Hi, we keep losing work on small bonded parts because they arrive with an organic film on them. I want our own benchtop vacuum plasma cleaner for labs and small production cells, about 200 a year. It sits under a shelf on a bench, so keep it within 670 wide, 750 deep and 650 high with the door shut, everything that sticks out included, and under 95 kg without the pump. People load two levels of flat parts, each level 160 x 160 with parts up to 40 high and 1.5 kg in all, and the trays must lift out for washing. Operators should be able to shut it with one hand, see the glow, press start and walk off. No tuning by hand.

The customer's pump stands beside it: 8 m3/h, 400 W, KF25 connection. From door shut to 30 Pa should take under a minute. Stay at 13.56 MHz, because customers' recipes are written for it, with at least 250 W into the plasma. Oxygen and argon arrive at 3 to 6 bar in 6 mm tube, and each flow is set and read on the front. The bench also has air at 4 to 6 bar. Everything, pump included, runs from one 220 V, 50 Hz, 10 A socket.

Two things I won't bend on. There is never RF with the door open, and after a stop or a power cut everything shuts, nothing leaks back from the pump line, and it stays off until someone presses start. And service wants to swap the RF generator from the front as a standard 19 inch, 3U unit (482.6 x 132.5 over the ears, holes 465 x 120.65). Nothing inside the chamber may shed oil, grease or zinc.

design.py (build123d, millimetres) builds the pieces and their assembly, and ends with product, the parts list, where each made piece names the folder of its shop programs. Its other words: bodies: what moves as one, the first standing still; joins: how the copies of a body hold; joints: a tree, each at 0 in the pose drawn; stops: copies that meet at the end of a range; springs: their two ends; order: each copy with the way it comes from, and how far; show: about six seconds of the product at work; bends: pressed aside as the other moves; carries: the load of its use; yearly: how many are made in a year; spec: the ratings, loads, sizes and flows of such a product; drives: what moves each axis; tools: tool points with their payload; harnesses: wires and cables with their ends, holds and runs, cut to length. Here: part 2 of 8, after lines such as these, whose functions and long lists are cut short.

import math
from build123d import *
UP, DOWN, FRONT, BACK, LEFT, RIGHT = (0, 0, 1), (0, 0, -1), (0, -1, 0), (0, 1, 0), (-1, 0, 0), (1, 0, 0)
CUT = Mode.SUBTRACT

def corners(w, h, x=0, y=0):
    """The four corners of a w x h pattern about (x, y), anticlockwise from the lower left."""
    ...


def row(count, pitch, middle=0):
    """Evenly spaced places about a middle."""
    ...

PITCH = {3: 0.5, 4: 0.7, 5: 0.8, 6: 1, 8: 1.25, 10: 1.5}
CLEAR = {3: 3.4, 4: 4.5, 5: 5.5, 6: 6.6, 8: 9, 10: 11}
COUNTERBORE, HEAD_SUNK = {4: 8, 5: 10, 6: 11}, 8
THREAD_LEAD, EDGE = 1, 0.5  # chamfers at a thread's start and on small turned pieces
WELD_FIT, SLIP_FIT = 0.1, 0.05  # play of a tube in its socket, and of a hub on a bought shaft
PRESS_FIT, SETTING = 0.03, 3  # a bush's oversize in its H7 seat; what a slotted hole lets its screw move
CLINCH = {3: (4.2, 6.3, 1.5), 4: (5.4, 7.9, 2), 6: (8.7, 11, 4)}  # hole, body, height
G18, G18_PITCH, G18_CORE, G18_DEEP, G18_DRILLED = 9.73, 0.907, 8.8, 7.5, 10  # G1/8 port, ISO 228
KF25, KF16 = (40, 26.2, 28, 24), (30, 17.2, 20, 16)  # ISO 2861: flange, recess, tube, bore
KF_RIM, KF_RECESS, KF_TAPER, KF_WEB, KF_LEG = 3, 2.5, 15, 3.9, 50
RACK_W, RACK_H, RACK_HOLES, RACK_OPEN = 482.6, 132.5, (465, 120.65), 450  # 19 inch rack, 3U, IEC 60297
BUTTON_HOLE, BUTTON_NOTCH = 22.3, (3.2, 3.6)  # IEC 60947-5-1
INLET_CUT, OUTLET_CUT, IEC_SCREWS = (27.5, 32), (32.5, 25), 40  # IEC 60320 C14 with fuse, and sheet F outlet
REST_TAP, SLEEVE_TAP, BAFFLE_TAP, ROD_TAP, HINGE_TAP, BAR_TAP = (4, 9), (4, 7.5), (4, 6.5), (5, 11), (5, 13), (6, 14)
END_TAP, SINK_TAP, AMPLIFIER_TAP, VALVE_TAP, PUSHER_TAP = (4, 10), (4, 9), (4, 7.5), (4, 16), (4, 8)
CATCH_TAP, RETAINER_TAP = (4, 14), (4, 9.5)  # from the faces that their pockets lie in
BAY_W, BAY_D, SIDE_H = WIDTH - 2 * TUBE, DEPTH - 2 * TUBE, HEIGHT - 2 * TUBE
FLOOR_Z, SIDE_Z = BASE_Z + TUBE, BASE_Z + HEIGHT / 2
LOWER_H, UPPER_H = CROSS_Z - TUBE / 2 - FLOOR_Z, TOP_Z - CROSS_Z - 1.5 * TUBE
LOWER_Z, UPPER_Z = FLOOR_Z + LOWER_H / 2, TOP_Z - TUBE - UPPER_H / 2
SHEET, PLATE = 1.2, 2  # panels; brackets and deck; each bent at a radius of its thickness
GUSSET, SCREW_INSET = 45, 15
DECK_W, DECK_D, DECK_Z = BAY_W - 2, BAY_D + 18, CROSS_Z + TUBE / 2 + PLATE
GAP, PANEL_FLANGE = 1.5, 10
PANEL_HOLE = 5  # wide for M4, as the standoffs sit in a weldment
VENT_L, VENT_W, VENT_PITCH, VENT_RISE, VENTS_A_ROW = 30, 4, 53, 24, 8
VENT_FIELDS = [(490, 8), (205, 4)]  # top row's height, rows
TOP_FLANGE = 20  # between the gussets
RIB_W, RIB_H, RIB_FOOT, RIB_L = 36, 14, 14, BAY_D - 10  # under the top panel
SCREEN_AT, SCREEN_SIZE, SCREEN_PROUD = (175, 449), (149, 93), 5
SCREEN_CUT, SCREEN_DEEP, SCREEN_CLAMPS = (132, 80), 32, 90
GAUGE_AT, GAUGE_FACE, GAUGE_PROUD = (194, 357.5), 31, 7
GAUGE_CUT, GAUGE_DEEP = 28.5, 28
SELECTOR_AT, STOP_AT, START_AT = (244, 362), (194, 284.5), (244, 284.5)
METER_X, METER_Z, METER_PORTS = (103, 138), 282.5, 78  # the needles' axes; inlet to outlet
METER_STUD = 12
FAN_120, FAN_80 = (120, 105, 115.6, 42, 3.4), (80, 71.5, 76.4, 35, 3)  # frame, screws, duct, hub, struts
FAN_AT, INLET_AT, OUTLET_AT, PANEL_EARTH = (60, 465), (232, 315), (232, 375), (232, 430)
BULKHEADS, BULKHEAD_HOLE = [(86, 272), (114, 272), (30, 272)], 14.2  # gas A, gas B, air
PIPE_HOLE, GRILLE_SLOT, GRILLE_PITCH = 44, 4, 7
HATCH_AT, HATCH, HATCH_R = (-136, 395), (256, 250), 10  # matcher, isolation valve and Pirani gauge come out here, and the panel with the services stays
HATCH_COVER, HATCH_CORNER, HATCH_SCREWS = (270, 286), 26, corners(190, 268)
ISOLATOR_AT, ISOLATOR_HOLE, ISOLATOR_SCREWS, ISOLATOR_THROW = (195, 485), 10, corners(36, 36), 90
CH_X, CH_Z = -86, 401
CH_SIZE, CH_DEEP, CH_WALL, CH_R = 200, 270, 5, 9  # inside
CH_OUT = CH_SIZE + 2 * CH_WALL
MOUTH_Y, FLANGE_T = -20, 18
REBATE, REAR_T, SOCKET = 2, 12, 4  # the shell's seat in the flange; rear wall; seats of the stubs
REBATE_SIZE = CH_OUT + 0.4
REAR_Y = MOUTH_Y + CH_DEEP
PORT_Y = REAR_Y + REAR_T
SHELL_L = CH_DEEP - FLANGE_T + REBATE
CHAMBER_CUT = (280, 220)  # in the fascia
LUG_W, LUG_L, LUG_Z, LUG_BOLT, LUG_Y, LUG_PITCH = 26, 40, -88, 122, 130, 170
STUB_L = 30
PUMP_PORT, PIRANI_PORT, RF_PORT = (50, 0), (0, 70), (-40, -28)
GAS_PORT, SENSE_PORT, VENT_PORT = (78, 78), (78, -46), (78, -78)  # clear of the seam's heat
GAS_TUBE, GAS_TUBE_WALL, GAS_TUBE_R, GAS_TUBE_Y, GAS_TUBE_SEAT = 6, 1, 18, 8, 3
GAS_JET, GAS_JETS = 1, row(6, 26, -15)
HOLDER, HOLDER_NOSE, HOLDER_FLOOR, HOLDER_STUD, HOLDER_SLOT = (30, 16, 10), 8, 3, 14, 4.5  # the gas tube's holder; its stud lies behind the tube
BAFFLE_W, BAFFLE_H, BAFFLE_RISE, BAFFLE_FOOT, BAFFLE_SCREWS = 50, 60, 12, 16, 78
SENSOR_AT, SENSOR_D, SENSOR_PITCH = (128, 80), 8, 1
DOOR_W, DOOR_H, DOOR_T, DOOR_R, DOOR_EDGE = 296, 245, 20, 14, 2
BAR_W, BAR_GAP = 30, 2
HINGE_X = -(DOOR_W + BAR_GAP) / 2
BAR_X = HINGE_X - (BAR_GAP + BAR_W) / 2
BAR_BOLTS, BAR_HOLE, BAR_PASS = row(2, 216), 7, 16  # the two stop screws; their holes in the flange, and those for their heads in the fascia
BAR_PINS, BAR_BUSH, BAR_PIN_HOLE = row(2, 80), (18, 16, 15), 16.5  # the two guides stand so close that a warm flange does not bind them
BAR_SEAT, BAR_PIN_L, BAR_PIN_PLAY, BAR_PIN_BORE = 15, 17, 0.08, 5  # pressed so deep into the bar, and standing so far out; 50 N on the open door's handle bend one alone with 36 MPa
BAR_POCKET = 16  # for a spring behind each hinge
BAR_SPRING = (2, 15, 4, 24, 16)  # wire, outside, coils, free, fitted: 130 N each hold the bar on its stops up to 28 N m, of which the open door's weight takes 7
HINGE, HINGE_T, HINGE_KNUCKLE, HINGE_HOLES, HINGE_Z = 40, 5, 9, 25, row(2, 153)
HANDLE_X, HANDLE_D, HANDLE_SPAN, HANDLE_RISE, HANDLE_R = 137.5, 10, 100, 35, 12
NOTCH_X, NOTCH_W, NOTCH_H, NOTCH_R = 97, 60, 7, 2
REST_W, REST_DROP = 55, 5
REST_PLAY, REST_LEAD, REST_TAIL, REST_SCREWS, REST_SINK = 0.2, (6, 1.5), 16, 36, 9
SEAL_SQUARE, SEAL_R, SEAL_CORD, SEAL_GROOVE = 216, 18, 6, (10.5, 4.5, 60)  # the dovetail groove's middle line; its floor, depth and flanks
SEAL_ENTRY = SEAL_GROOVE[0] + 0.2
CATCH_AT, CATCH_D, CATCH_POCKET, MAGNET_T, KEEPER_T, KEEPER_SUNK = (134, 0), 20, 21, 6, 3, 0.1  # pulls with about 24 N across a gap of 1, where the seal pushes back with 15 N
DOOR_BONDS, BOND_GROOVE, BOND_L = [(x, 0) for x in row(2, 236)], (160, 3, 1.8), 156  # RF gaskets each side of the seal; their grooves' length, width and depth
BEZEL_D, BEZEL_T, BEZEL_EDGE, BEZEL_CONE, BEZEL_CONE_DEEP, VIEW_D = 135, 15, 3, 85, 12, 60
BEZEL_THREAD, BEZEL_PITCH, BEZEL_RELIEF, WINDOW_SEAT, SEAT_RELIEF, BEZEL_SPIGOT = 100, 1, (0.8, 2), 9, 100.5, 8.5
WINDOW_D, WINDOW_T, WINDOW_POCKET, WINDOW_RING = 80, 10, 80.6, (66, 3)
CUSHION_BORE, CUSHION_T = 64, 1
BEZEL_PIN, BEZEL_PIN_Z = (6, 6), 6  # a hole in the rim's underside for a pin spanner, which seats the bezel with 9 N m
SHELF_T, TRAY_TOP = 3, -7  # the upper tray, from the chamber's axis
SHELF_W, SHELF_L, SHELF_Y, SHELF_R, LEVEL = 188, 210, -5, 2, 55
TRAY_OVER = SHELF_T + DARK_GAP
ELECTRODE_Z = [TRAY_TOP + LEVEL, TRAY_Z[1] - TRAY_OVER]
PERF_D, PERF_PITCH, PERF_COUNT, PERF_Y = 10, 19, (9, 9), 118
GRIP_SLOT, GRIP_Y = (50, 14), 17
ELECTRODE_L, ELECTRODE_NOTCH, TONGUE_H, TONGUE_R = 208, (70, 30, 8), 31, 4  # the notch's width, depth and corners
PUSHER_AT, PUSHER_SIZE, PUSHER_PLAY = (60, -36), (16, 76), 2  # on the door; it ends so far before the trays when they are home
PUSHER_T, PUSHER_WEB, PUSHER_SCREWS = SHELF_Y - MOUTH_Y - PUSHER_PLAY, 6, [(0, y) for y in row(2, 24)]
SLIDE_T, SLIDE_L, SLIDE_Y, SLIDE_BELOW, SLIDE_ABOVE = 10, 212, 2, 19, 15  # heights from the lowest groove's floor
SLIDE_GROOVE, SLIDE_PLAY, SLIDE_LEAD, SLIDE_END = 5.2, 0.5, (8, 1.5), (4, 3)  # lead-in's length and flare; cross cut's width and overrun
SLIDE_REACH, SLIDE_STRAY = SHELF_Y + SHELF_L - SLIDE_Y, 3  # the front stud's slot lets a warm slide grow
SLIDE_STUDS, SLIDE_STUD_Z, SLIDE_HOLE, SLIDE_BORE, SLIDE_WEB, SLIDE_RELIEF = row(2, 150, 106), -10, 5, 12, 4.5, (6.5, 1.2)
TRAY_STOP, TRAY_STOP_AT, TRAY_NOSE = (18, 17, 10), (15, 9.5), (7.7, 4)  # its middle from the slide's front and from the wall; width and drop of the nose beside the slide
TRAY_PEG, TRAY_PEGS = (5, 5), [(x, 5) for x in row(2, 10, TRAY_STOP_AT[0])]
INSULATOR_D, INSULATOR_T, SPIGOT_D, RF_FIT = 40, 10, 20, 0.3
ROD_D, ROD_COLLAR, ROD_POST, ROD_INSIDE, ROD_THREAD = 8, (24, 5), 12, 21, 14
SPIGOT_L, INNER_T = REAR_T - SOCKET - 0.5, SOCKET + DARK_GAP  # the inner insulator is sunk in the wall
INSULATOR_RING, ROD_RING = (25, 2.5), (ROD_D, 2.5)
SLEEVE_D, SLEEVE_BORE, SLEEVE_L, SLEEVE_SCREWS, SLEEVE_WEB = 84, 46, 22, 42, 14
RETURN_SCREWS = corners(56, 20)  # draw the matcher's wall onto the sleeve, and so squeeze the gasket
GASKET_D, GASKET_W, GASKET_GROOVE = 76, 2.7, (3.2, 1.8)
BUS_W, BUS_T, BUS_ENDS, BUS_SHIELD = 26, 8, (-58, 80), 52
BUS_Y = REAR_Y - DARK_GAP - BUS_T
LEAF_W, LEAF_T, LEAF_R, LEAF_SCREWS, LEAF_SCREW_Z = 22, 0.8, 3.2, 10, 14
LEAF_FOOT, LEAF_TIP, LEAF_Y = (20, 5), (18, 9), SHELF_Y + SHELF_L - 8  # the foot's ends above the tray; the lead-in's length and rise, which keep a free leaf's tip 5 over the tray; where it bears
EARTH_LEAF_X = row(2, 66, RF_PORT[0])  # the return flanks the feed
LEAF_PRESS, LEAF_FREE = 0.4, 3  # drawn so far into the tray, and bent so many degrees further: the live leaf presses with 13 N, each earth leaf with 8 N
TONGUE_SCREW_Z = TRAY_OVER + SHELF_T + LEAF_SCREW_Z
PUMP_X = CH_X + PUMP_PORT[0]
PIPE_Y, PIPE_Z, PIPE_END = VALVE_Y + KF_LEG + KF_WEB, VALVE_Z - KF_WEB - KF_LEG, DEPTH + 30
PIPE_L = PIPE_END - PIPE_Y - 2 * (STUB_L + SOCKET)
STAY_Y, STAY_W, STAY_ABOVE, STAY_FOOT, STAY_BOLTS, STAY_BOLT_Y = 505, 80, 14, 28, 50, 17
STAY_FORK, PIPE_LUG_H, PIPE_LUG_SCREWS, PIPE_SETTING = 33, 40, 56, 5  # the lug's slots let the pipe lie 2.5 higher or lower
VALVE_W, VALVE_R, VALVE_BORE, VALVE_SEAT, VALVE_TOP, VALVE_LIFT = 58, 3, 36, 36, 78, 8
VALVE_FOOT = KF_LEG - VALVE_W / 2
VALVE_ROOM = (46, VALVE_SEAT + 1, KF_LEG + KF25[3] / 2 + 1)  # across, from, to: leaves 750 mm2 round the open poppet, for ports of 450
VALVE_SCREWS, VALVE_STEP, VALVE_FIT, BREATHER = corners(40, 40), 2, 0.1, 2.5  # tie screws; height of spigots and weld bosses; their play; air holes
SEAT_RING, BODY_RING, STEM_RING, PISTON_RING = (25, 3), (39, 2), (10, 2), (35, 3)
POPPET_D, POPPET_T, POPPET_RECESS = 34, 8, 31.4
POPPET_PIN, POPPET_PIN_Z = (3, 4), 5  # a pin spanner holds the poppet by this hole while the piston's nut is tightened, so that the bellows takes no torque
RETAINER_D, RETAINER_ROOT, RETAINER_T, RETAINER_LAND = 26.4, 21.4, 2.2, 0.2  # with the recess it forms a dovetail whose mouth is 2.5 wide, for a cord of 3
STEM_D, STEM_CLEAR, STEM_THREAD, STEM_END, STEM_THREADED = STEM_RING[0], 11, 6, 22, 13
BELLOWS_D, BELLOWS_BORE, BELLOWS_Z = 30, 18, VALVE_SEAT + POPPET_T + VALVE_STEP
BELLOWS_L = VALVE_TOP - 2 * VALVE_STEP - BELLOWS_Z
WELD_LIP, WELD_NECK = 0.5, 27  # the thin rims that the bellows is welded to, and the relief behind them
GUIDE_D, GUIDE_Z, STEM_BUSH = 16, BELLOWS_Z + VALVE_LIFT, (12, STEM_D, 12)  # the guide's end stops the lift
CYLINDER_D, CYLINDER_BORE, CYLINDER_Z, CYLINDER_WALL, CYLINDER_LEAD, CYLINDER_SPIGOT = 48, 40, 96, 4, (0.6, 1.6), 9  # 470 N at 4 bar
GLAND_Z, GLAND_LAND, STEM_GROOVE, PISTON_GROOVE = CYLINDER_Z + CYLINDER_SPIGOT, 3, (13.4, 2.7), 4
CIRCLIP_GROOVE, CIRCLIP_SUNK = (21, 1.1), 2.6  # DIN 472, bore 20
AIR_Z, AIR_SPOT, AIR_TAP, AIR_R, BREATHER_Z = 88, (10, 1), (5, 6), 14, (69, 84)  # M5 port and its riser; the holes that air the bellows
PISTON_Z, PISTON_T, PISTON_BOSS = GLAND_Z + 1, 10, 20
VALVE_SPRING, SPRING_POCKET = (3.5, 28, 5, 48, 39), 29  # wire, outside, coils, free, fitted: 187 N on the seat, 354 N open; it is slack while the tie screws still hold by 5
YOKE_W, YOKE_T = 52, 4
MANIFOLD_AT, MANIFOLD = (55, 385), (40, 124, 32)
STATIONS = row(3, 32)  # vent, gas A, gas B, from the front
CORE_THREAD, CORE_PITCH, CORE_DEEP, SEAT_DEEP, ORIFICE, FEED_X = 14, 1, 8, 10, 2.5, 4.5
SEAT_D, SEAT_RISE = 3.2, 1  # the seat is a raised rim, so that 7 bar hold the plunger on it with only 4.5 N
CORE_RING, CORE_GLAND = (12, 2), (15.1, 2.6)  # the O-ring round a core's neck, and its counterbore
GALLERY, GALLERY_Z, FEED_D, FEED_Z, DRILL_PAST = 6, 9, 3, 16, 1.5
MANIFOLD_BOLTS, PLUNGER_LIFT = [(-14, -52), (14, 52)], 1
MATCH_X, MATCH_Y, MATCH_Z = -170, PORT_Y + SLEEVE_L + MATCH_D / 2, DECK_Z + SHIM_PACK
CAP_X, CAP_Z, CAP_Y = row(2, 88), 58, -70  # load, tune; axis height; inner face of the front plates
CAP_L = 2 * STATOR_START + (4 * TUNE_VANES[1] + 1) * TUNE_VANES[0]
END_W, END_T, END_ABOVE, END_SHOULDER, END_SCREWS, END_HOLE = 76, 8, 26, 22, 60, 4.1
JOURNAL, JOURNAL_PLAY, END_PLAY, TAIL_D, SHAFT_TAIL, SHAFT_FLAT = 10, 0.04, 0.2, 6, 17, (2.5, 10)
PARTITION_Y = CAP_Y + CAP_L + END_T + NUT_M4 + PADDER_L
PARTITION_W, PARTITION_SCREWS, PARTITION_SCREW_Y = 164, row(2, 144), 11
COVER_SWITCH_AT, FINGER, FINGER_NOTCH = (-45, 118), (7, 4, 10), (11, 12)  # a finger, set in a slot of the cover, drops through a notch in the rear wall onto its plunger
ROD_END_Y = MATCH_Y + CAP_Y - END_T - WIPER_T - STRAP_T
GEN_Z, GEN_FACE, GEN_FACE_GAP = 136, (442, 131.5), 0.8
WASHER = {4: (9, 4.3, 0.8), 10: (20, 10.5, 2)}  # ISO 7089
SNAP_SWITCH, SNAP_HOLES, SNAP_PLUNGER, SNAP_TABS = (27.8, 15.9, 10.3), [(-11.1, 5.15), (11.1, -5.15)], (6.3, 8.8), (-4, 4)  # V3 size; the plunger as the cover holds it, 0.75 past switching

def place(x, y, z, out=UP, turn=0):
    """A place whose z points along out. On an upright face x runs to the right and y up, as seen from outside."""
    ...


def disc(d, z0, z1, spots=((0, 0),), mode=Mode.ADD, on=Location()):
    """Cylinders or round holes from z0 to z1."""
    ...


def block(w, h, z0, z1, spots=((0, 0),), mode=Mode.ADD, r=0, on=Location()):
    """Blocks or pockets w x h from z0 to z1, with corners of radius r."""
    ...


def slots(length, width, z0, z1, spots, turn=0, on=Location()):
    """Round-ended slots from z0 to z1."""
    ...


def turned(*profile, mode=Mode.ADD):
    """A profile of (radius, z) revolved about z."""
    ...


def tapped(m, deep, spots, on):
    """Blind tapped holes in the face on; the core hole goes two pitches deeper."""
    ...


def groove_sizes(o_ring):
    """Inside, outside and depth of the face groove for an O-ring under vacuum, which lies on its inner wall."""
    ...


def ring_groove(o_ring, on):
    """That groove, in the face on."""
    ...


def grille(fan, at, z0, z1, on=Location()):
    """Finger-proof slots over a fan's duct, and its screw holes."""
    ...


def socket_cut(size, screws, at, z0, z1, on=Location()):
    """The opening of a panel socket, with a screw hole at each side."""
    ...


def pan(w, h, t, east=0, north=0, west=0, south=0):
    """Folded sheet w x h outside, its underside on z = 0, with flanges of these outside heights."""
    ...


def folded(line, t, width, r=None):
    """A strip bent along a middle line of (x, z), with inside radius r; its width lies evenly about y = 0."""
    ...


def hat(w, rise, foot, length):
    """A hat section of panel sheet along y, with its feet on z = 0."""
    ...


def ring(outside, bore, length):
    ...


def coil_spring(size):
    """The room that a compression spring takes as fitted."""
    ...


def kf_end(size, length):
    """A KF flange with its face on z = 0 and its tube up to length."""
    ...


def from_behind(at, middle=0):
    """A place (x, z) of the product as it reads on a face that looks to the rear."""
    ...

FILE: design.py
# ================================================================ Panels: the outer face lies on z = 0 and is seen from +z

def panel(w, h, flange=PANEL_FLANGE):
    """A shallow tray for an opening of w x h. The lands that lie on the standoffs are left bare of paint, which bonds it to the frame."""
    return pan(w - 2 * GAP, h - 2 * GAP, SHEET, *[flange] * 4).rotate(Axis.X, 180)


def panel_screws(w, h):
    return corners(w - 2 * SCREW_INSET, h - 2 * SCREW_INSET)


def vent_field(top, rows):
    """Staggered rows of eight and seven slots, from the top one down."""
    return [(x, top - k * VENT_RISE) for k in range(rows) for x in row(VENTS_A_ROW - k % 2, VENT_PITCH)]


def make_upper_fascia():
    def here(*spots):
        return [(x, z - UPPER_Z) for x, z in spots]

    buttons = here(SELECTOR_AT, STOP_AT, START_AT)
    with BuildPart() as fascia:
        add(panel(BAY_W, UPPER_H))
        disc(PANEL_HOLE, -SHEET, 0, panel_screws(BAY_W, UPPER_H), CUT)
        block(*CHAMBER_CUT, -SHEET, 0, here((CH_X, CH_Z)), CUT, 5)
        disc(BAR_PASS, -SHEET, 0, here(*[(CH_X + BAR_X, CH_Z + z) for z in BAR_BOLTS]), CUT)
        block(*SCREEN_CUT, -SHEET, 0, here(SCREEN_AT), CUT, 1)
        block(GAUGE_CUT, GAUGE_CUT, -SHEET, 0, here(GAUGE_AT), CUT, 1)
        disc(BUTTON_HOLE, -SHEET, 0, buttons, CUT)
        block(*BUTTON_NOTCH, -SHEET, 0, [(x, y + BUTTON_HOLE / 2) for x, y in buttons], CUT)
        disc(METER_STUD + 0.5, -SHEET, 0, here(*[(x, METER_Z + up) for x in METER_X for up in (0, METER_PORTS)]), CUT)
    return fascia.part


def make_lower_fascia():
    with BuildPart() as fascia:
        add(panel(BAY_W, LOWER_H))
        block(GEN_FACE[0] + 2 * GEN_FACE_GAP, GEN_FACE[1] + 2 * GEN_FACE_GAP, -SHEET, 0, [(0, GEN_Z - LOWER_Z)], CUT, 0.5)
        disc(CLEAR[6], -SHEET, 0, corners(*RACK_HOLES, 0, GEN_Z - LOWER_Z), CUT)
    return fascia.part


def make_side_panel():
    with BuildPart() as side:
        add(panel(BAY_D, SIDE_H))
        disc(PANEL_HOLE, -SHEET, 0, panel_screws(BAY_D, SIDE_H), CUT)
        for top, rows in VENT_FIELDS:
            slots(VENT_L, VENT_W, -SHEET, 0, vent_field(top - SIDE_Z, rows))
    return side.part


def make_top_panel():
    with BuildPart() as top:
        add(panel(BAY_W, BAY_D, TOP_FLANGE))
        block(2 * (GUSSET + GAP), 2 * (GUSSET + GAP), -TOP_FLANGE, -PANEL_FLANGE, corners(BAY_W, BAY_D), CUT)  # clears the gussets
        disc(PANEL_HOLE, -SHEET, 0, panel_screws(BAY_W, BAY_D), CUT)
    return top.part


def make_top_stiffener():
    """Spot welded under the top panel, from front to rear"""
    return hat(RIB_W, RIB_H, RIB_FOOT, RIB_L)


def make_service_panel():
    """The upper rear panel"""
    isolator, hatch = (place(*from_behind(at, UPPER_Z), 0) for at in (ISOLATOR_AT, HATCH_AT))
    with BuildPart() as rear:
        add(panel(BAY_W, UPPER_H))
        disc(PANEL_HOLE, -SHEET, 0, panel_screws(BAY_W, UPPER_H), CUT)
        grille(FAN_120, from_behind(FAN_AT, UPPER_Z), -SHEET, 0)
        socket_cut(INLET_CUT, IEC_SCREWS, from_behind(INLET_AT, UPPER_Z), -SHEET, 0)
        socket_cut(OUTLET_CUT, IEC_SCREWS, from_behind(OUTLET_AT, UPPER_Z), -SHEET, 0)
        disc(BULKHEAD_HOLE, -SHEET, 0, [from_behind(at, UPPER_Z) for at in BULKHEADS], CUT)
        block(*HATCH, -SHEET, 0, mode=CUT, r=HATCH_R, on=hatch)
        disc(CLINCH[4][0], -SHEET, 0, HATCH_SCREWS, CUT, hatch)
        disc(ISOLATOR_HOLE, -SHEET, 0, mode=CUT, on=isolator)
        disc(CLEAR[4], -SHEET, 0, ISOLATOR_SCREWS, CUT, isolator)
    return rear.part


def make_service_cover():
    """Carries nothing, and comes off over the pump's flange"""
    with BuildPart() as cover:
        block(*HATCH_COVER, 0, PLATE)
        chamfer(cover.edges().filter_by(Axis.Z), HATCH_CORNER)
        disc(PANEL_HOLE, 0, PLATE, HATCH_SCREWS, CUT)
        disc(PIPE_HOLE, 0, PLATE, [from_behind((PUMP_X - HATCH_AT[0], PIPE_Z), HATCH_AT[1])], CUT)
    return cover.part


def make_rear_panel():
    """The lower rear panel lets the generator's air out"""
    with BuildPart() as rear:
        add(panel(BAY_W, LOWER_H))
        disc(PANEL_HOLE, -SHEET, 0, panel_screws(BAY_W, LOWER_H), CUT)
        slots(VENT_L, VENT_W, -SHEET, 0, [(x, y) for x in row(7, VENT_L + 8) for y in row(9, 11)])
    return rear.part


# ================================================================ Chamber: plates are seen from the front, with z toward the viewer

def door_outline(left):
    """From left to the door's right edge, whose corners are round."""
    with BuildSketch() as outline:
        with Locations((left, 0)):
            Rectangle(DOOR_W / 2 - left, DOOR_H, align=(Align.MIN, Align.CENTER))
        fillet(outline.vertices().group_by(Axis.X)[-1], DOOR_R)
    return outline.sketch


def make_chamber_flange():
    """The sealing face lies on z = 0."""
    guides = [(BAR_X, y) for y in BAR_PINS]
    with BuildPart() as flange:
        extrude(door_outline(BAR_X - BAR_W / 2), -FLANGE_T)
        block(CH_SIZE, CH_SIZE, -FLANGE_T, 0, mode=CUT, r=CH_R)
        block(REBATE_SIZE, REBATE_SIZE, -FLANGE_T, REBATE - FLANGE_T, mode=CUT, r=CH_R + CH_WALL)
        disc(BAR_PIN_HOLE, -FLANGE_T, 0, guides, CUT)
        disc(BAR_BUSH[0], -BAR_BUSH[2], 0, guides, CUT)
        disc(BAR_HOLE, -FLANGE_T, 0, [(BAR_X, y) for y in BAR_BOLTS], CUT)
        disc(CATCH_POCKET, -MAGNET_T, 0, [CATCH_AT], CUT)
        tapped(*CATCH_TAP, [CATCH_AT], Location())
        disc(SENSOR_D, -FLANGE_T, 0, [SENSOR_AT], CUT)  # M8 x 1
        tapped(*REST_TAP, [(x, 0) for x in row(2, REST_SCREWS)], place(NOTCH_X, -DOOR_H / 2, -REST_TAIL / 2, FRONT))
    return flange.part


def make_chamber_shell():
    """One of two channels that meet in the roof and the floor; its web is a side wall"""
    reach, leg = (CH_OUT - CH_WALL) / 2, CH_OUT / 2
    return folded([(-reach, leg), (-reach, CH_WALL / 2), (reach, CH_WALL / 2), (reach, leg)], CH_WALL, SHELL_L, CH_R)


EARTH_LEAF_SPOTS = [(x, TRAY_TOP + LEAF_SCREW_Z) for middle in EARTH_LEAF_X for x in row(2, LEAF_SCREWS, middle)]


def make_chamber_rear_wall():
    """The vacuum side lies on z = 0"""
    with BuildPart() as wall:
        block(CH_OUT, CH_OUT, -REAR_T, 0, r=CH_R + CH_WALL)
        for size, at in ((KF25, PUMP_PORT), (KF16, PIRANI_PORT)):
            disc(size[3], -REAR_T, 0, [at], CUT)
            disc(size[2] + WELD_FIT, -REAR_T, SOCKET - REAR_T, [at], CUT)
        disc(G18, -REAR_T, G18_DEEP - REAR_T, [GAS_PORT, SENSE_PORT, VENT_PORT], CUT)
        disc(G18_CORE, -REAR_T, 0, [SENSE_PORT, VENT_PORT], CUT)
        disc(G18_CORE, -REAR_T, -GAS_TUBE_SEAT, [GAS_PORT], CUT)
        disc(GAS_TUBE + WELD_FIT, -REAR_T, 0, [GAS_PORT], CUT)
        disc(SPIGOT_D, -REAR_T, 0, [RF_PORT], CUT)
        disc(INSULATOR_D + RF_FIT, -SOCKET, 0, [RF_PORT], CUT)
        ring_groove(INSULATOR_RING, place(*RF_PORT, -REAR_T, DOWN))
        tapped(*SLEEVE_TAP, corners(SLEEVE_SCREWS, SLEEVE_SCREWS), place(*RF_PORT, -REAR_T, DOWN))
        tapped(*BAFFLE_TAP, [(0, y) for y in row(2, BAFFLE_SCREWS)], place(*PUMP_PORT, 0))
        tapped(*BAFFLE_TAP, EARTH_LEAF_SPOTS, Location())
    return wall.part


def make_chamber_lug():
    with BuildPart() as lug:
        with BuildSketch() as outline:
            Rectangle(LUG_W, LUG_L, align=(Align.MIN, Align.CENTER))
            fillet(outline.vertices().group_by(Axis.X)[-1], 5)
        extrude(amount=CH_WALL)
        disc(CLEAR[6], 0, CH_WALL, [(LUG_BOLT - CH_OUT / 2, 0)], CUT)
    return lug.part


def make_pump_stub():
    return kf_end(KF25, STUB_L + SOCKET)  # KF25 flange


def make_gauge_stub():
    return kf_end(KF16, STUB_L + SOCKET)  # KF16 flange


def make_gas_tube():
    """Runs forward from the gas port and across the mouth into its holder. Both its ends are open, and it comes out for cleaning"""
    run, across = REAR_Y + GAS_TUBE_SEAT - GAS_TUBE_Y, GAS_PORT[0] + CH_SIZE / 2 - HOLDER_FLOOR
    with BuildPart() as tube:
        with BuildLine():
            FilletPolyline((0, 0), (0, -run), (-across, -run), radius=GAS_TUBE_R)
        with BuildSketch(Plane.XZ):
            Circle(GAS_TUBE / 2)
            Circle(GAS_TUBE / 2 - GAS_TUBE_WALL, mode=CUT)
        sweep()
        disc(GAS_JET, -GAS_TUBE, 0, [(x - GAS_PORT[0], -run) for x in GAS_JETS], CUT)
    return tube.part


def make_gas_tube_holder():
    """Caps the gas tube and keeps it in its seat in the rear wall; its fork slides onto a stud of the left wall"""
    length, high, thick = HOLDER
    with BuildPart() as holder:
        block(length, high, 0, thick, [(length / 2 - HOLDER_NOSE, 0)], r=2)
        disc(GAS_TUBE + WELD_FIT, HOLDER_FLOOR, thick, mode=CUT)
        for wide, deep in ((HOLDER_SLOT, thick), SLIDE_RELIEF):  # for the stud and its weld
            slots(length + wide, wide, 0, deep, [(HOLDER_STUD + length / 2, 0)])
    return holder.part


def make_baffle():
    """A bridge over the pump port"""
    with BuildPart() as baffle:
        add(hat(BAFFLE_H, BAFFLE_RISE, BAFFLE_FOOT, BAFFLE_W))
        disc(CLEAR[4], 0, SHEET, [(x, 0) for x in row(2, BAFFLE_SCREWS)], CUT)
    return baffle.part


def shelf_slide(hand, level=0):
    """Lies on the wall at z = 0 and runs to the rear along hand * x. The groove's floor is y = level, and its closed end stops the tray; under a raised one runs the electrode's"""
    groove, (lead, flare), (cross, overrun) = SHELF_T + SLIDE_PLAY, SLIDE_LEAD, SLIDE_END
    studs = [(hand * x, SLIDE_STUD_Z) for x in SLIDE_STUDS]
    with BuildPart() as slide:
        block(SLIDE_L, SLIDE_BELOW + SLIDE_ABOVE, 0, SLIDE_T, [(hand * SLIDE_L / 2, (SLIDE_ABOVE - SLIDE_BELOW) / 2)], r=2)
        with BuildSketch(Plane.XY.offset(SLIDE_T)):
            with Locations((0, level + groove / 2)):
                Rectangle(2 * SLIDE_REACH - cross, groove)
                Polygon((-lead, -groove / 2), (0, -groove / 2 - flare), (lead, -groove / 2), (lead, groove / 2), (0, groove / 2 + flare), (-lead, groove / 2), align=None)
        extrude(amount=-SLIDE_GROOVE, mode=CUT)
        slots(groove + 2 * overrun, cross, SLIDE_T - SLIDE_GROOVE, SLIDE_T, [(hand * (SLIDE_REACH - cross / 2), level + groove / 2)], 90)  # a cross cut leaves the end flat
        if level:
            block(2 * SLIDE_L, groove, SLIDE_T - SLIDE_GROOVE, SLIDE_T, [(0, groove / 2)], CUT)
        for d, z0, z1 in ((SLIDE_HOLE, 0, SLIDE_T), (SLIDE_BORE, SLIDE_WEB, SLIDE_T), (SLIDE_RELIEF[0], 0, SLIDE_RELIEF[1])):  # for the studs, their nuts and their welds
            slots(d + SLIDE_STRAY, d, z0, z1, studs[:1])
            disc(d, z0, z1, studs[1:], CUT)
        if hand < 0:  # for a tray stop's pegs; open to the groove, so that they trap no air
            disc(TRAY_PEG[0], level + groove - SLIDE_ABOVE, 0, TRAY_PEGS, CUT, place(0, SLIDE_ABOVE, 0, BACK))
    return slide.part


def make_left_slide():
    return shelf_slide(1)


def make_right_slide():
    return shelf_slide(-1)


def make_left_double_slide():
    return shelf_slide(1, TRAY_OVER)


def make_right_double_slide():
    return shelf_slide(-1, TRAY_OVER)


def perforated_shelf(length):
    """The front edge lies on y = 0."""
    with BuildPart() as shelf:
        with BuildSketch():
            RectangleRounded(SHELF_W, length, SHELF_R, align=(Align.CENTER, Align.MIN))
            with Locations((0, PERF_Y)), GridLocations(PERF_PITCH, PERF_PITCH, *PERF_COUNT):
                Circle(PERF_D / 2, mode=CUT)
        extrude(amount=SHELF_T)
    return shelf.part


def make_tray():
    """At either level its rear edge slides under that level's leaves; the pin welded onto it stands up at the right."""
    with BuildPart() as tray:
        add(perforated_shelf(SHELF_L))
        slots(*GRIP_SLOT, 0, SHELF_T, [(0, GRIP_Y)])
    return tray.part


def make_tray_stop():
    """Stands on a right slide and meets the tray's pin; a hand lifts it off. The origin lies on the slide's top, at its front end and on the wall"""
    (long, wide, high), (x, y), (nose, drop), (peg, deep) = TRAY_STOP, TRAY_STOP_AT, TRAY_NOSE, TRAY_PEG
    with BuildPart() as stop:
        block(long, wide, 0, high, [(x, y)])
        block(long, nose, -drop, 0, [(x, y + (wide - nose) / 2)])
        disc(peg + PRESS_FIT, -deep, 0, TRAY_PEGS)
        chamfer(stop.edges().group_by(Axis.Z)[0], EDGE)
    return stop.part


def make_electrode():
    """Its upturned tongue is screwed to the bus, so it goes in one way only and stays; the notch clears the finger that pulls the tray above it"""
    upright, (wide, deep, r) = BUS_Y - SHELF_Y - SHELF_T / 2, ELECTRODE_NOTCH
    tongue = folded([(ELECTRODE_L, SHELF_T / 2), (upright, SHELF_T / 2), (upright, TONGUE_H)], SHELF_T, BUS_W, TONGUE_R)
    with BuildPart() as electrode:
        add(perforated_shelf(ELECTRODE_L))
        block(wide, 2 * deep, 0, SHELF_T, mode=CUT, r=r)
        with Locations(place(RF_PORT[0], 0, 0, turn=90)):
            add(tongue)
        slots(CLEAR[4] + SETTING, CLEAR[4], -SHELF_T, SHELF_T, [(x, TONGUE_SCREW_Z) for x in row(2, LEAF_SCREWS)], 90, place(RF_PORT[0], upright, 0, FRONT))
    return electrode.part


# ---- RF feedthrough

def make_outer_insulator():
    with BuildPart() as insulator:
        disc(INSULATOR_D, 0, INSULATOR_T)
        disc(SPIGOT_D - RF_FIT, -SPIGOT_L, 0)
        chamfer(insulator.edges().sort_by(Axis.Z)[0], EDGE)
        disc(ROD_D + RF_FIT, -SPIGOT_L, INSULATOR_T, mode=CUT)
        ring_groove(ROD_RING, place(0, 0, INSULATOR_T))
    return insulator.part


def make_inner_insulator():
    return ring(INSULATOR_D, ROD_D + RF_FIT, INNER_T)


ROD_SHANK, ROD_POST_L = INSULATOR_T + REAR_T + ROD_INSIDE, ROD_END_Y - PORT_Y - INSULATOR_T


def make_rf_rod():
    """The collar seals on the outer insulator at z = 0; an M8 cap nut inside draws the stack together and keeps the plasma off the copper."""
    with BuildPart() as rod:
        disc(ROD_D, -ROD_SHANK, 0)
        chamfer(rod.edges().sort_by(Axis.Z)[0], THREAD_LEAD)
        disc(ROD_COLLAR[0], 0, ROD_COLLAR[1])
        disc(ROD_POST, 0, ROD_POST_L)
        tapped(*ROD_TAP, [(0, 0)], place(0, 0, ROD_POST_L))
    return rod.part


TONGUE_SPOTS = [(x, z + TONGUE_SCREW_Z) for z in ELECTRODE_Z for x in row(2, LEAF_SCREWS)]


def make_rf_bus():
    """Of the electrodes' own alloy, and a dark gap off the wall; its round boss shades the insulator from sputtered metal."""
    with BuildPart() as bus:
        block(BUS_W, BUS_ENDS[1] - BUS_ENDS[0], -BUS_T, 0, [(0, sum(BUS_ENDS) / 2)], r=3)
        disc(BUS_SHIELD, -BUS_T, 0, [(0, RF_PORT[1])])
        disc(CLEAR[8], -BUS_T, 0, [(0, RF_PORT[1])], CUT)
        disc(4, -BUS_T, 0, TONGUE_SPOTS, CUT)
    return bus.part


def tray_leaf(reach):
    """Its foot lies on x = 0 and the tray's top at z = 0."""
    line = [(0, LEAF_FOOT[0]), (0, LEAF_FOOT[1]), (reach, 0), (reach + LEAF_TIP[0], LEAF_TIP[1])]
    with BuildPart() as leaf:
        add(folded([(x + LEAF_T / 2, z + LEAF_T / 2 - LEAF_PRESS) for x, z in line], LEAF_T, LEAF_W, LEAF_R))
        disc(CLEAR[4], 0, LEAF_T, [(y, LEAF_SCREW_Z) for y in row(2, LEAF_SCREWS)], CUT, place(0, 0, 0, RIGHT))
    return leaf.part


def make_contact_leaf():
    """Feeds the lower tray from the lower electrode's tongue."""
    return tray_leaf(BUS_Y - SHELF_T - LEAF_Y)


def make_earth_leaf():
    """Leads the RF from the upper tray back to the rear wall."""
    return tray_leaf(REAR_Y - LEAF_Y)


def make_return_sleeve():
    """Shields the feedthrough and leads the RF return from the chamber to the matcher."""
    screws = corners(SLEEVE_SCREWS, SLEEVE_SCREWS)
    wide, deep = GASKET_GROOVE
    with BuildPart() as sleeve:
        add(ring(SLEEVE_D, SLEEVE_BORE, SLEEVE_L))
        turned(*corners(wide, deep, GASKET_D / 2, SLEEVE_L - deep / 2), mode=CUT)
        disc(CLEAR[4], 0, SLEEVE_L, screws, CUT)
        disc(COUNTERBORE[4], SLEEVE_WEB, SLEEVE_L, screws, CUT)
        tapped(*SLEEVE_TAP, RETURN_SCREWS, place(0, 0, SLEEVE_L))
    return sleeve.part


# ================================================================ Door: the front face lies on z = 0

def hinge_spots(side):
    """The hinges' screws in the door (1) or the bar (-1)."""
    return [(HINGE_X + side * HINGE_HOLES / 2, y) for z in HINGE_Z for y in row(2, HINGE_HOLES, z)]


HANDLE_SPOTS = [(HANDLE_X, y) for y in row(2, HANDLE_SPAN)]
SEAL_SECTION = Plane.YZ.shift_origin((0, SEAL_SQUARE / 2, 0))


def seal_line():
    with BuildSketch() as square:
        RectangleRounded(SEAL_SQUARE, SEAL_SQUARE, SEAL_R)
    return square.wire()


def make_door():
    floor, deep, flank = SEAL_GROOVE
    with BuildPart() as groove:
        with BuildSketch(SEAL_SECTION), Locations((0, deep / 2)):
            Trapezoid(floor, deep, flank, rotation=180)
        sweep(path=seal_line())
        disc(SEAL_ENTRY, 0, deep, [(0, -SEAL_SQUARE / 2)])  # lets the cutter in, and a pick under the O-ring
    with BuildPart() as door:
        extrude(door_outline(-DOOR_W / 2), -DOOR_T)
        chamfer(door.edges().group_by(Axis.Z)[-1].sort_by(Axis.X)[1:], DOOR_EDGE)
        block(NOTCH_W, 2 * NOTCH_H, -DOOR_T, 0, [(NOTCH_X, -DOOR_H / 2)], CUT, NOTCH_R)
        disc(VIEW_D, -DOOR_T, 0, mode=CUT)
        disc(BEZEL_THREAD, -WINDOW_SEAT, 0, mode=CUT)
        turned((0, 0), (0, -EDGE), (BEZEL_THREAD / 2, -EDGE), (BEZEL_THREAD / 2 + EDGE, 0), mode=CUT)  # leads the bezel in
        disc(SEAT_RELIEF, -WINDOW_SEAT, BEZEL_RELIEF[1] - WINDOW_SEAT, mode=CUT)
        ring_groove(WINDOW_RING, place(0, 0, -WINDOW_SEAT))
        with Locations((0, 0, -DOOR_T)):
            add(groove.part, mode=CUT)
        tapped(*HINGE_TAP, hinge_spots(1), Location())
        disc(CLEAR[5], -DOOR_T, 0, HANDLE_SPOTS, CUT)
        disc(COUNTERBORE[5], -DOOR_T, HEAD_SUNK - DOOR_T, HANDLE_SPOTS, CUT)
        inside = place(0, 0, -DOOR_T, DOWN)
        disc(CATCH_POCKET, -KEEPER_T - KEEPER_SUNK, 0, [CATCH_AT], CUT, inside)
        tapped(*CATCH_TAP, [CATCH_AT], inside)
        slots(*BOND_GROOVE[:2], -BOND_GROOVE[2], 0, DOOR_BONDS, 90, inside)
        tapped(*PUSHER_TAP, PUSHER_SCREWS, place(*PUSHER_AT, -DOOR_T, DOWN))
    return door.part


def make_tray_pusher():
    """On the door's inside: it pushes both trays under their leaves as the door shuts, and keeps the live one off it"""
    with BuildPart() as pusher:
        block(*PUSHER_SIZE, 0, PUSHER_T, r=SHELF_R)
        chamfer(pusher.edges().group_by(Axis.Z)[-1], EDGE)
        disc(CLEAR[4], 0, PUSHER_T, PUSHER_SCREWS, CUT)
        disc(COUNTERBORE[4], PUSHER_WEB, PUSHER_T, PUSHER_SCREWS, CUT)
    return pusher.part


def make_hinge_bar():
    """Springs hold it off the flange by less than the seal's height, so that the shut door presses the seal all round. It follows as the vacuum pulls the door home."""
    with BuildPart() as bar:
        block(BAR_W, DOOR_H, -DOOR_T, 0)
        chamfer(bar.edges().group_by(Axis.Z)[-1].filter_by(Axis.X), DOOR_EDGE)
        tapped(*HINGE_TAP, [(x - BAR_X, y) for x, y in hinge_spots(-1)], Location())
        tapped(*BAR_TAP, [(0, y) for y in BAR_BOLTS], place(0, 0, -DOOR_T, DOWN))
        disc(BAR_POCKET, -DOOR_T, BAR_SPRING[-1] - DOOR_T, [(0, y) for y in HINGE_Z], CUT)
        disc(BAR_BUSH[1], -DOOR_T, BAR_SEAT - DOOR_T, [(0, y) for y in BAR_PINS], CUT)
    return bar.part


def make_bar_guide():
    """Pressed into the hinge bar up to z = 0; its bore lets the air out of the seat"""
    with BuildPart() as guide:
        disc(BAR_BUSH[1] + PRESS_FIT, -BAR_SEAT, 0)
        disc(BAR_BUSH[1] - BAR_PIN_PLAY, 0, BAR_PIN_L)
        rims = guide.edges().sort_by(Axis.Z)
        chamfer([rims[0], rims[-1]], THREAD_LEAD)
        disc(BAR_PIN_BORE, -BAR_SEAT, BAR_PIN_L, mode=CUT)
    return guide.part


def make_hinge_bar_spring():
    return coil_spring(BAR_SPRING)


GLASS_TOP = WINDOW_T - WINDOW_SEAT  # before the door's face


def make_bezel():
    """Screws into the door until it seats, and holds the window through a PTFE cushion, on which it slips as it turns."""
    outer, view, thread, pocket = BEZEL_D / 2, VIEW_D / 2, BEZEL_THREAD / 2, WINDOW_POCKET / 2
    lip, end = GLASS_TOP + CUSHION_T, -BEZEL_SPIGOT
    under, relief = BEZEL_RELIEF
    with BuildPart() as bezel:
        turned((view, lip), (pocket, lip), (pocket, end), (thread - under, end), (thread, end + under), (thread, -relief), (thread - under, -relief), (thread - under, 0),
               (outer, 0), (outer, BEZEL_T - BEZEL_EDGE), (outer - BEZEL_EDGE, BEZEL_T), (BEZEL_CONE / 2, BEZEL_T), (view, BEZEL_T - BEZEL_CONE_DEEP))
        disc(BEZEL_PIN[0], -BEZEL_PIN[1], 0, mode=CUT, on=place(0, -outer, BEZEL_PIN_Z, FRONT))
    return bezel.part


def make_window():
    with BuildPart() as window:
        disc(WINDOW_D, 0, WINDOW_T)
    return window.part


def make_window_cushion():
    return ring(WINDOW_D, CUSHION_BORE, CUSHION_T)

def make_door_rest():
    """The shut door's free end rides onto it. The origin lies on the flange's lower front edge; the tail is screwed under the flange."""
    top, (lead, fall) = NOTCH_H - REST_PLAY, REST_LEAD
    with BuildPart() as rest:
        with BuildSketch(Plane.YZ):
            Polygon((-DOOR_T, -REST_DROP), (REST_TAIL, -REST_DROP), (REST_TAIL, 0), (0, 0), (0, top), (lead - DOOR_T, top), (-DOOR_T, top - fall), align=None)
        extrude(amount=REST_W / 2, both=True)
        with Locations(*[place(x, REST_TAIL / 2, -REST_DROP, DOWN) for x in row(2, REST_SCREWS)]):
            CounterSinkHole(CLEAR[4] / 2, REST_SINK / 2, counter_sink_angle=90)
    return rest.part


# ================================================================ Pump line and gas

def make_pump_pipe():
    return ring(KF25[2], KF25[3], PIPE_L)


def make_pipe_lug():
    """Welded round the pump pipe."""
    with BuildPart() as plate:
        block(STAY_W, PIPE_LUG_H, 0, PLATE, r=5)
        disc(KF25[2] + 0.2, 0, PLATE, mode=CUT)
        slots(CLEAR[6] + PIPE_SETTING, CLEAR[6], 0, PLATE, [(x, 0) for x in row(2, PIPE_LUG_SCREWS)], 90)
    return plate.part


def make_pipe_stay():
    """A forked angle on the deck; the pipe's lug is screwed to it once the KF clamps are shut."""
    axis = PIPE_Z - DECK_Z
    with BuildPart() as stay:
        add(folded([(0, axis + STAY_ABOVE), (0, PLATE / 2), (STAY_FOOT, PLATE / 2)], PLATE, STAY_W))
        slots(2 * STAY_ABOVE + STAY_FORK, STAY_FORK, -PLATE, PLATE, [(0, STAY_ABOVE)], 90, place(0, 0, axis, RIGHT))
        disc(CLINCH[6][0], -PLATE, PLATE, [(y, 0) for y in row(2, PIPE_LUG_SCREWS)], CUT, place(0, 0, axis, RIGHT))
        slots(CLEAR[6] + SETTING, CLEAR[6], 0, PLATE, [(STAY_BOLT_Y, y) for y in row(2, STAY_BOLTS)])
    return stay.part


SIDE_PORT = place(VALVE_W / 2, 0, KF_LEG, RIGHT)
AIR_PORT = place(0, CYLINDER_D / 2 - AIR_SPOT[1], AIR_Z, BACK)
CIRCLIP_Z = GLAND_Z - CIRCLIP_SUNK
STEM_WASHER_Z = CIRCLIP_Z - WASHER[STEM_D][2]
STEM_RING_Z = STEM_WASHER_Z - STEM_GROOVE[1]
SPRING_Z = PISTON_Z + PISTON_T
RECESS_Z = VALVE_SEAT + groove_sizes(SEAT_RING)[2]
STROKE_END, SPRING_END = SPRING_Z + VALVE_LIFT + VALVE_STEP, SPRING_Z + VALVE_SPRING[-1]
YOKE_Z, DOME_D = STROKE_END + CYLINDER_WALL, SPRING_POCKET + 2 * CYLINDER_WALL


def make_valve_body():
    """The chamber lies on the side port, and the pump under the seat; an undercut leads the gas round the poppet."""
    top = place(0, 0, VALVE_TOP)
    with BuildPart() as body:
        block(VALVE_W, VALVE_W, VALVE_FOOT, VALVE_TOP, r=VALVE_R)
        disc(VALVE_BORE, VALVE_SEAT, VALVE_TOP, mode=CUT)
        disc(*VALVE_ROOM, mode=CUT)
        for port in (place(0, 0, VALVE_FOOT, DOWN), SIDE_PORT):
            disc(KF25[3], -VALVE_W / 2, 0, mode=CUT, on=port)
            disc(KF25[2] + WELD_FIT, -SOCKET, 0, mode=CUT, on=port)
        ring_groove(BODY_RING, top)
        tapped(*VALVE_TAP, VALVE_SCREWS, top)
    return body.part


def make_valve_stub():
    return kf_end(KF25, VALVE_FOOT + SOCKET)  # KF25 flange


def make_valve_poppet():
    """Its rim lands on the seat when the ring in its recess is squeezed by a quarter."""
    back = VALVE_SEAT + POPPET_T
    with BuildPart() as poppet:
        disc(POPPET_D, VALVE_SEAT, back)
        disc(WELD_NECK, back, BELLOWS_Z)
        disc(BELLOWS_D, BELLOWS_Z - WELD_LIP, BELLOWS_Z)
        disc(STEM_D - JOURNAL_PLAY, BELLOWS_Z, PISTON_Z)
        chamfer(poppet.edges().sort_by(Axis.Z)[-1], EDGE)
        disc(STEM_THREAD, PISTON_Z, PISTON_Z + STEM_END)
        chamfer(poppet.edges().sort_by(Axis.Z)[-1], THREAD_LEAD)
        disc(POPPET_RECESS, VALVE_SEAT, RECESS_Z, mode=CUT)
        tapped(*RETAINER_TAP, [(0, 0)], place(0, 0, VALVE_SEAT, DOWN))
        disc(POPPET_PIN[0], -POPPET_PIN[1], 0, mode=CUT, on=place(-POPPET_D / 2, 0, VALVE_SEAT + POPPET_PIN_Z, LEFT))
    return poppet.part


def make_seat_retainer():
    """Its cone traps the seat's O-ring against the wall of the poppet's recess."""
    hole, lip = CLEAR[4] / 2, RETAINER_D / 2
    with BuildPart() as retainer:
        turned((hole, 0), (lip, 0), (lip, RETAINER_LAND), (RETAINER_ROOT / 2, RETAINER_T), (hole, RETAINER_T))
    return retainer.part


def make_valve_bellows():
    """Edge-welded diaphragms of BELLOWS_PLY, welded to bonnet and poppet; like a coil spring it is drawn as the room that it takes"""
    return ring(BELLOWS_D, BELLOWS_BORE, BELLOWS_L)


def piston_groove(z):
    turned(*corners(CYLINDER_BORE - PISTON_RING[0], PISTON_GROOVE, CYLINDER_BORE / 2, z), mode=CUT)


def make_valve_bonnet():
    """Shuts the body, guides the stem inside the bellows, and is the air cylinder's floor."""
    with BuildPart() as bonnet:
        disc(GUIDE_D, GUIDE_Z, VALVE_TOP)
        disc(BELLOWS_D, BELLOWS_Z + BELLOWS_L, BELLOWS_Z + BELLOWS_L + WELD_LIP)
        disc(WELD_NECK, BELLOWS_Z + BELLOWS_L, VALVE_TOP)
        disc(VALVE_BORE - VALVE_FIT, VALVE_TOP - VALVE_STEP, VALVE_TOP)
        disc(CYLINDER_D, VALVE_TOP, CYLINDER_Z)
        disc(CYLINDER_BORE - VALVE_FIT, CYLINDER_Z, GLAND_Z)
        chamfer(bonnet.edges().sort_by(Axis.Z)[-1], EDGE)
        piston_groove(CYLINDER_Z + CYLINDER_SPIGOT / 2)
        for d, z0, z1 in ((STEM_BUSH[0], GUIDE_Z, GUIDE_Z + STEM_BUSH[2]), (STEM_CLEAR, GUIDE_Z, STEM_RING_Z - GLAND_LAND), (STEM_D + VALVE_FIT, GUIDE_Z, GLAND_Z),
                          (STEM_GROOVE[0], STEM_RING_Z, GLAND_Z), (WASHER[STEM_D][0], STEM_WASHER_Z, GLAND_Z), (CIRCLIP_GROOVE[0], CIRCLIP_Z, CIRCLIP_Z + CIRCLIP_GROOVE[1])):
            disc(d, z0, z1, mode=CUT)
        disc(AIR_SPOT[0], 0, 2 * AIR_SPOT[1], mode=CUT, on=AIR_PORT)
        disc(AIR_TAP[0], -AIR_TAP[1], 0, mode=CUT, on=AIR_PORT)
        disc(AIR_TAP[0] - PITCH[AIR_TAP[0]], AIR_R - DRILL_PAST, CYLINDER_D / 2, mode=CUT, on=place(0, 0, AIR_Z, BACK))
        disc(BREATHER, AIR_Z, GLAND_Z, [(0, AIR_R)], CUT)
        disc(BREATHER, 0, CYLINDER_D, [(0, z) for z in BREATHER_Z], CUT, place(0, 0, 0, FRONT))
    return bonnet.part


def make_valve_piston():
    with BuildPart() as piston:
        disc(CYLINDER_BORE - VALVE_FIT, 0, PISTON_T)
        chamfer(piston.edges().sort_by(Axis.Z)[-1], EDGE)
        disc(PISTON_BOSS, PISTON_T, PISTON_T + VALVE_STEP)
        piston_groove(PISTON_T / 2)
        disc(STEM_THREAD + VALVE_FIT, 0, PISTON_T + VALVE_STEP, mode=CUT)
    return piston.part


def make_valve_cylinder():
    """Air under the piston opens the valve; the spring in the dome shuts it when air or power fail."""
    (flare, lead), bore = CYLINDER_LEAD, CYLINDER_BORE / 2
    with BuildPart() as cylinder:
        disc(CYLINDER_D, CYLINDER_Z, YOKE_Z)
        disc(DOME_D, YOKE_Z, SPRING_END + CYLINDER_WALL)
        chamfer(cylinder.edges().sort_by(Axis.Z)[-1], EDGE)
        turned((0, CYLINDER_Z), (bore + flare, CYLINDER_Z), (bore, CYLINDER_Z + lead), (bore, STROKE_END), (0, STROKE_END), mode=CUT)
        disc(SPRING_POCKET, STROKE_END, SPRING_END, mode=CUT)
        disc(BREATHER, SPRING_END, SPRING_END + CYLINDER_WALL, mode=CUT)
    return cylinder.part


def make_valve_yoke():
    """Lies on the cylinder's shoulder; four screws tie it to the body."""
    with BuildPart() as yoke:
        block(YOKE_W, YOKE_W, 0, YOKE_T, r=VALVE_R)
        disc(DOME_D + 0.5, 0, YOKE_T, mode=CUT)
        disc(CLEAR[4], 0, YOKE_T, VALVE_SCREWS, CUT)
    return yoke.part


def make_valve_spring():
    return coil_spring(VALVE_SPRING)


MANIFOLD_INLETS = [place(MANIFOLD[0] / 2, y, FEED_Z, RIGHT, 90) for y in STATIONS]
MANIFOLD_OUTLETS = [place(0, -MANIFOLD[1] / 2, GALLERY_Z, FRONT, 90), place(0, MANIFOLD[1] / 2, GALLERY_Z, BACK, 90)]  # vent; both gases
GALLERY_L = [MANIFOLD[1] / 2 + y + DRILL_PAST for y in (STATIONS[0], -STATIONS[1])]


def make_gas_manifold():
    """Three valve seats, fed from the side. The vent leaves by the front, and the two gases by one gallery to the rear."""
    w, length, h = MANIFOLD
    seats = [(0, y) for y in STATIONS]
    with BuildPart() as manifold:
        block(w, length, 0, h)
        disc(CORE_THREAD, h - CORE_DEEP, h, seats, CUT)  # M14 x 1
        disc(CORE_GLAND[0], h - CORE_GLAND[1], h, seats, CUT)
        disc(CORE_THREAD - CORE_PITCH, h - SEAT_DEEP - SEAT_RISE, h, seats, CUT)
        disc(SEAT_D, h - SEAT_DEEP - SEAT_RISE, h - SEAT_DEEP, seats)
        disc(ORIFICE, GALLERY_Z, h, seats, CUT)
        disc(ORIFICE, FEED_Z, h, [(FEED_X, y) for y in STATIONS], CUT)
        for port in MANIFOLD_INLETS + MANIFOLD_OUTLETS:  # G1/8
            disc(G18, -G18_DEEP, 0, mode=CUT, on=port)
            disc(G18_CORE, -G18_DRILLED, 0, mode=CUT, on=port)
        for port in MANIFOLD_INLETS:
            disc(FEED_D, FEED_X - DRILL_PAST - w / 2, 0, mode=CUT, on=port)
        for port, reach in zip(MANIFOLD_OUTLETS, GALLERY_L):
            disc(GALLERY, -reach, 0, mode=CUT, on=port)
        disc(CLEAR[4], 0, h, MANIFOLD_BOLTS, CUT)
    return manifold.part


# ================================================================ Matcher

RF_HOLE_AT = (CH_X + RF_PORT[0] - MATCH_X, CH_Z + RF_PORT[1] - MATCH_Z)
END_PLATE_Y = (CAP_Y - END_T / 2, CAP_Y + CAP_L + END_T / 2)
END_SPOTS = [(x, y) for middle in CAP_X for x in row(2, END_SCREWS, middle) for y in END_PLATE_Y]
PARTITION_SPOTS = [(x, PARTITION_Y + PARTITION_SCREW_Y) for x in PARTITION_SCREWS]
FINGER_AT = COVER_SWITCH_AT[0] + SNAP_PLUNGER[0], COVER_SWITCH_AT[1] + SNAP_PLUNGER[1] + FINGER[0] / 2
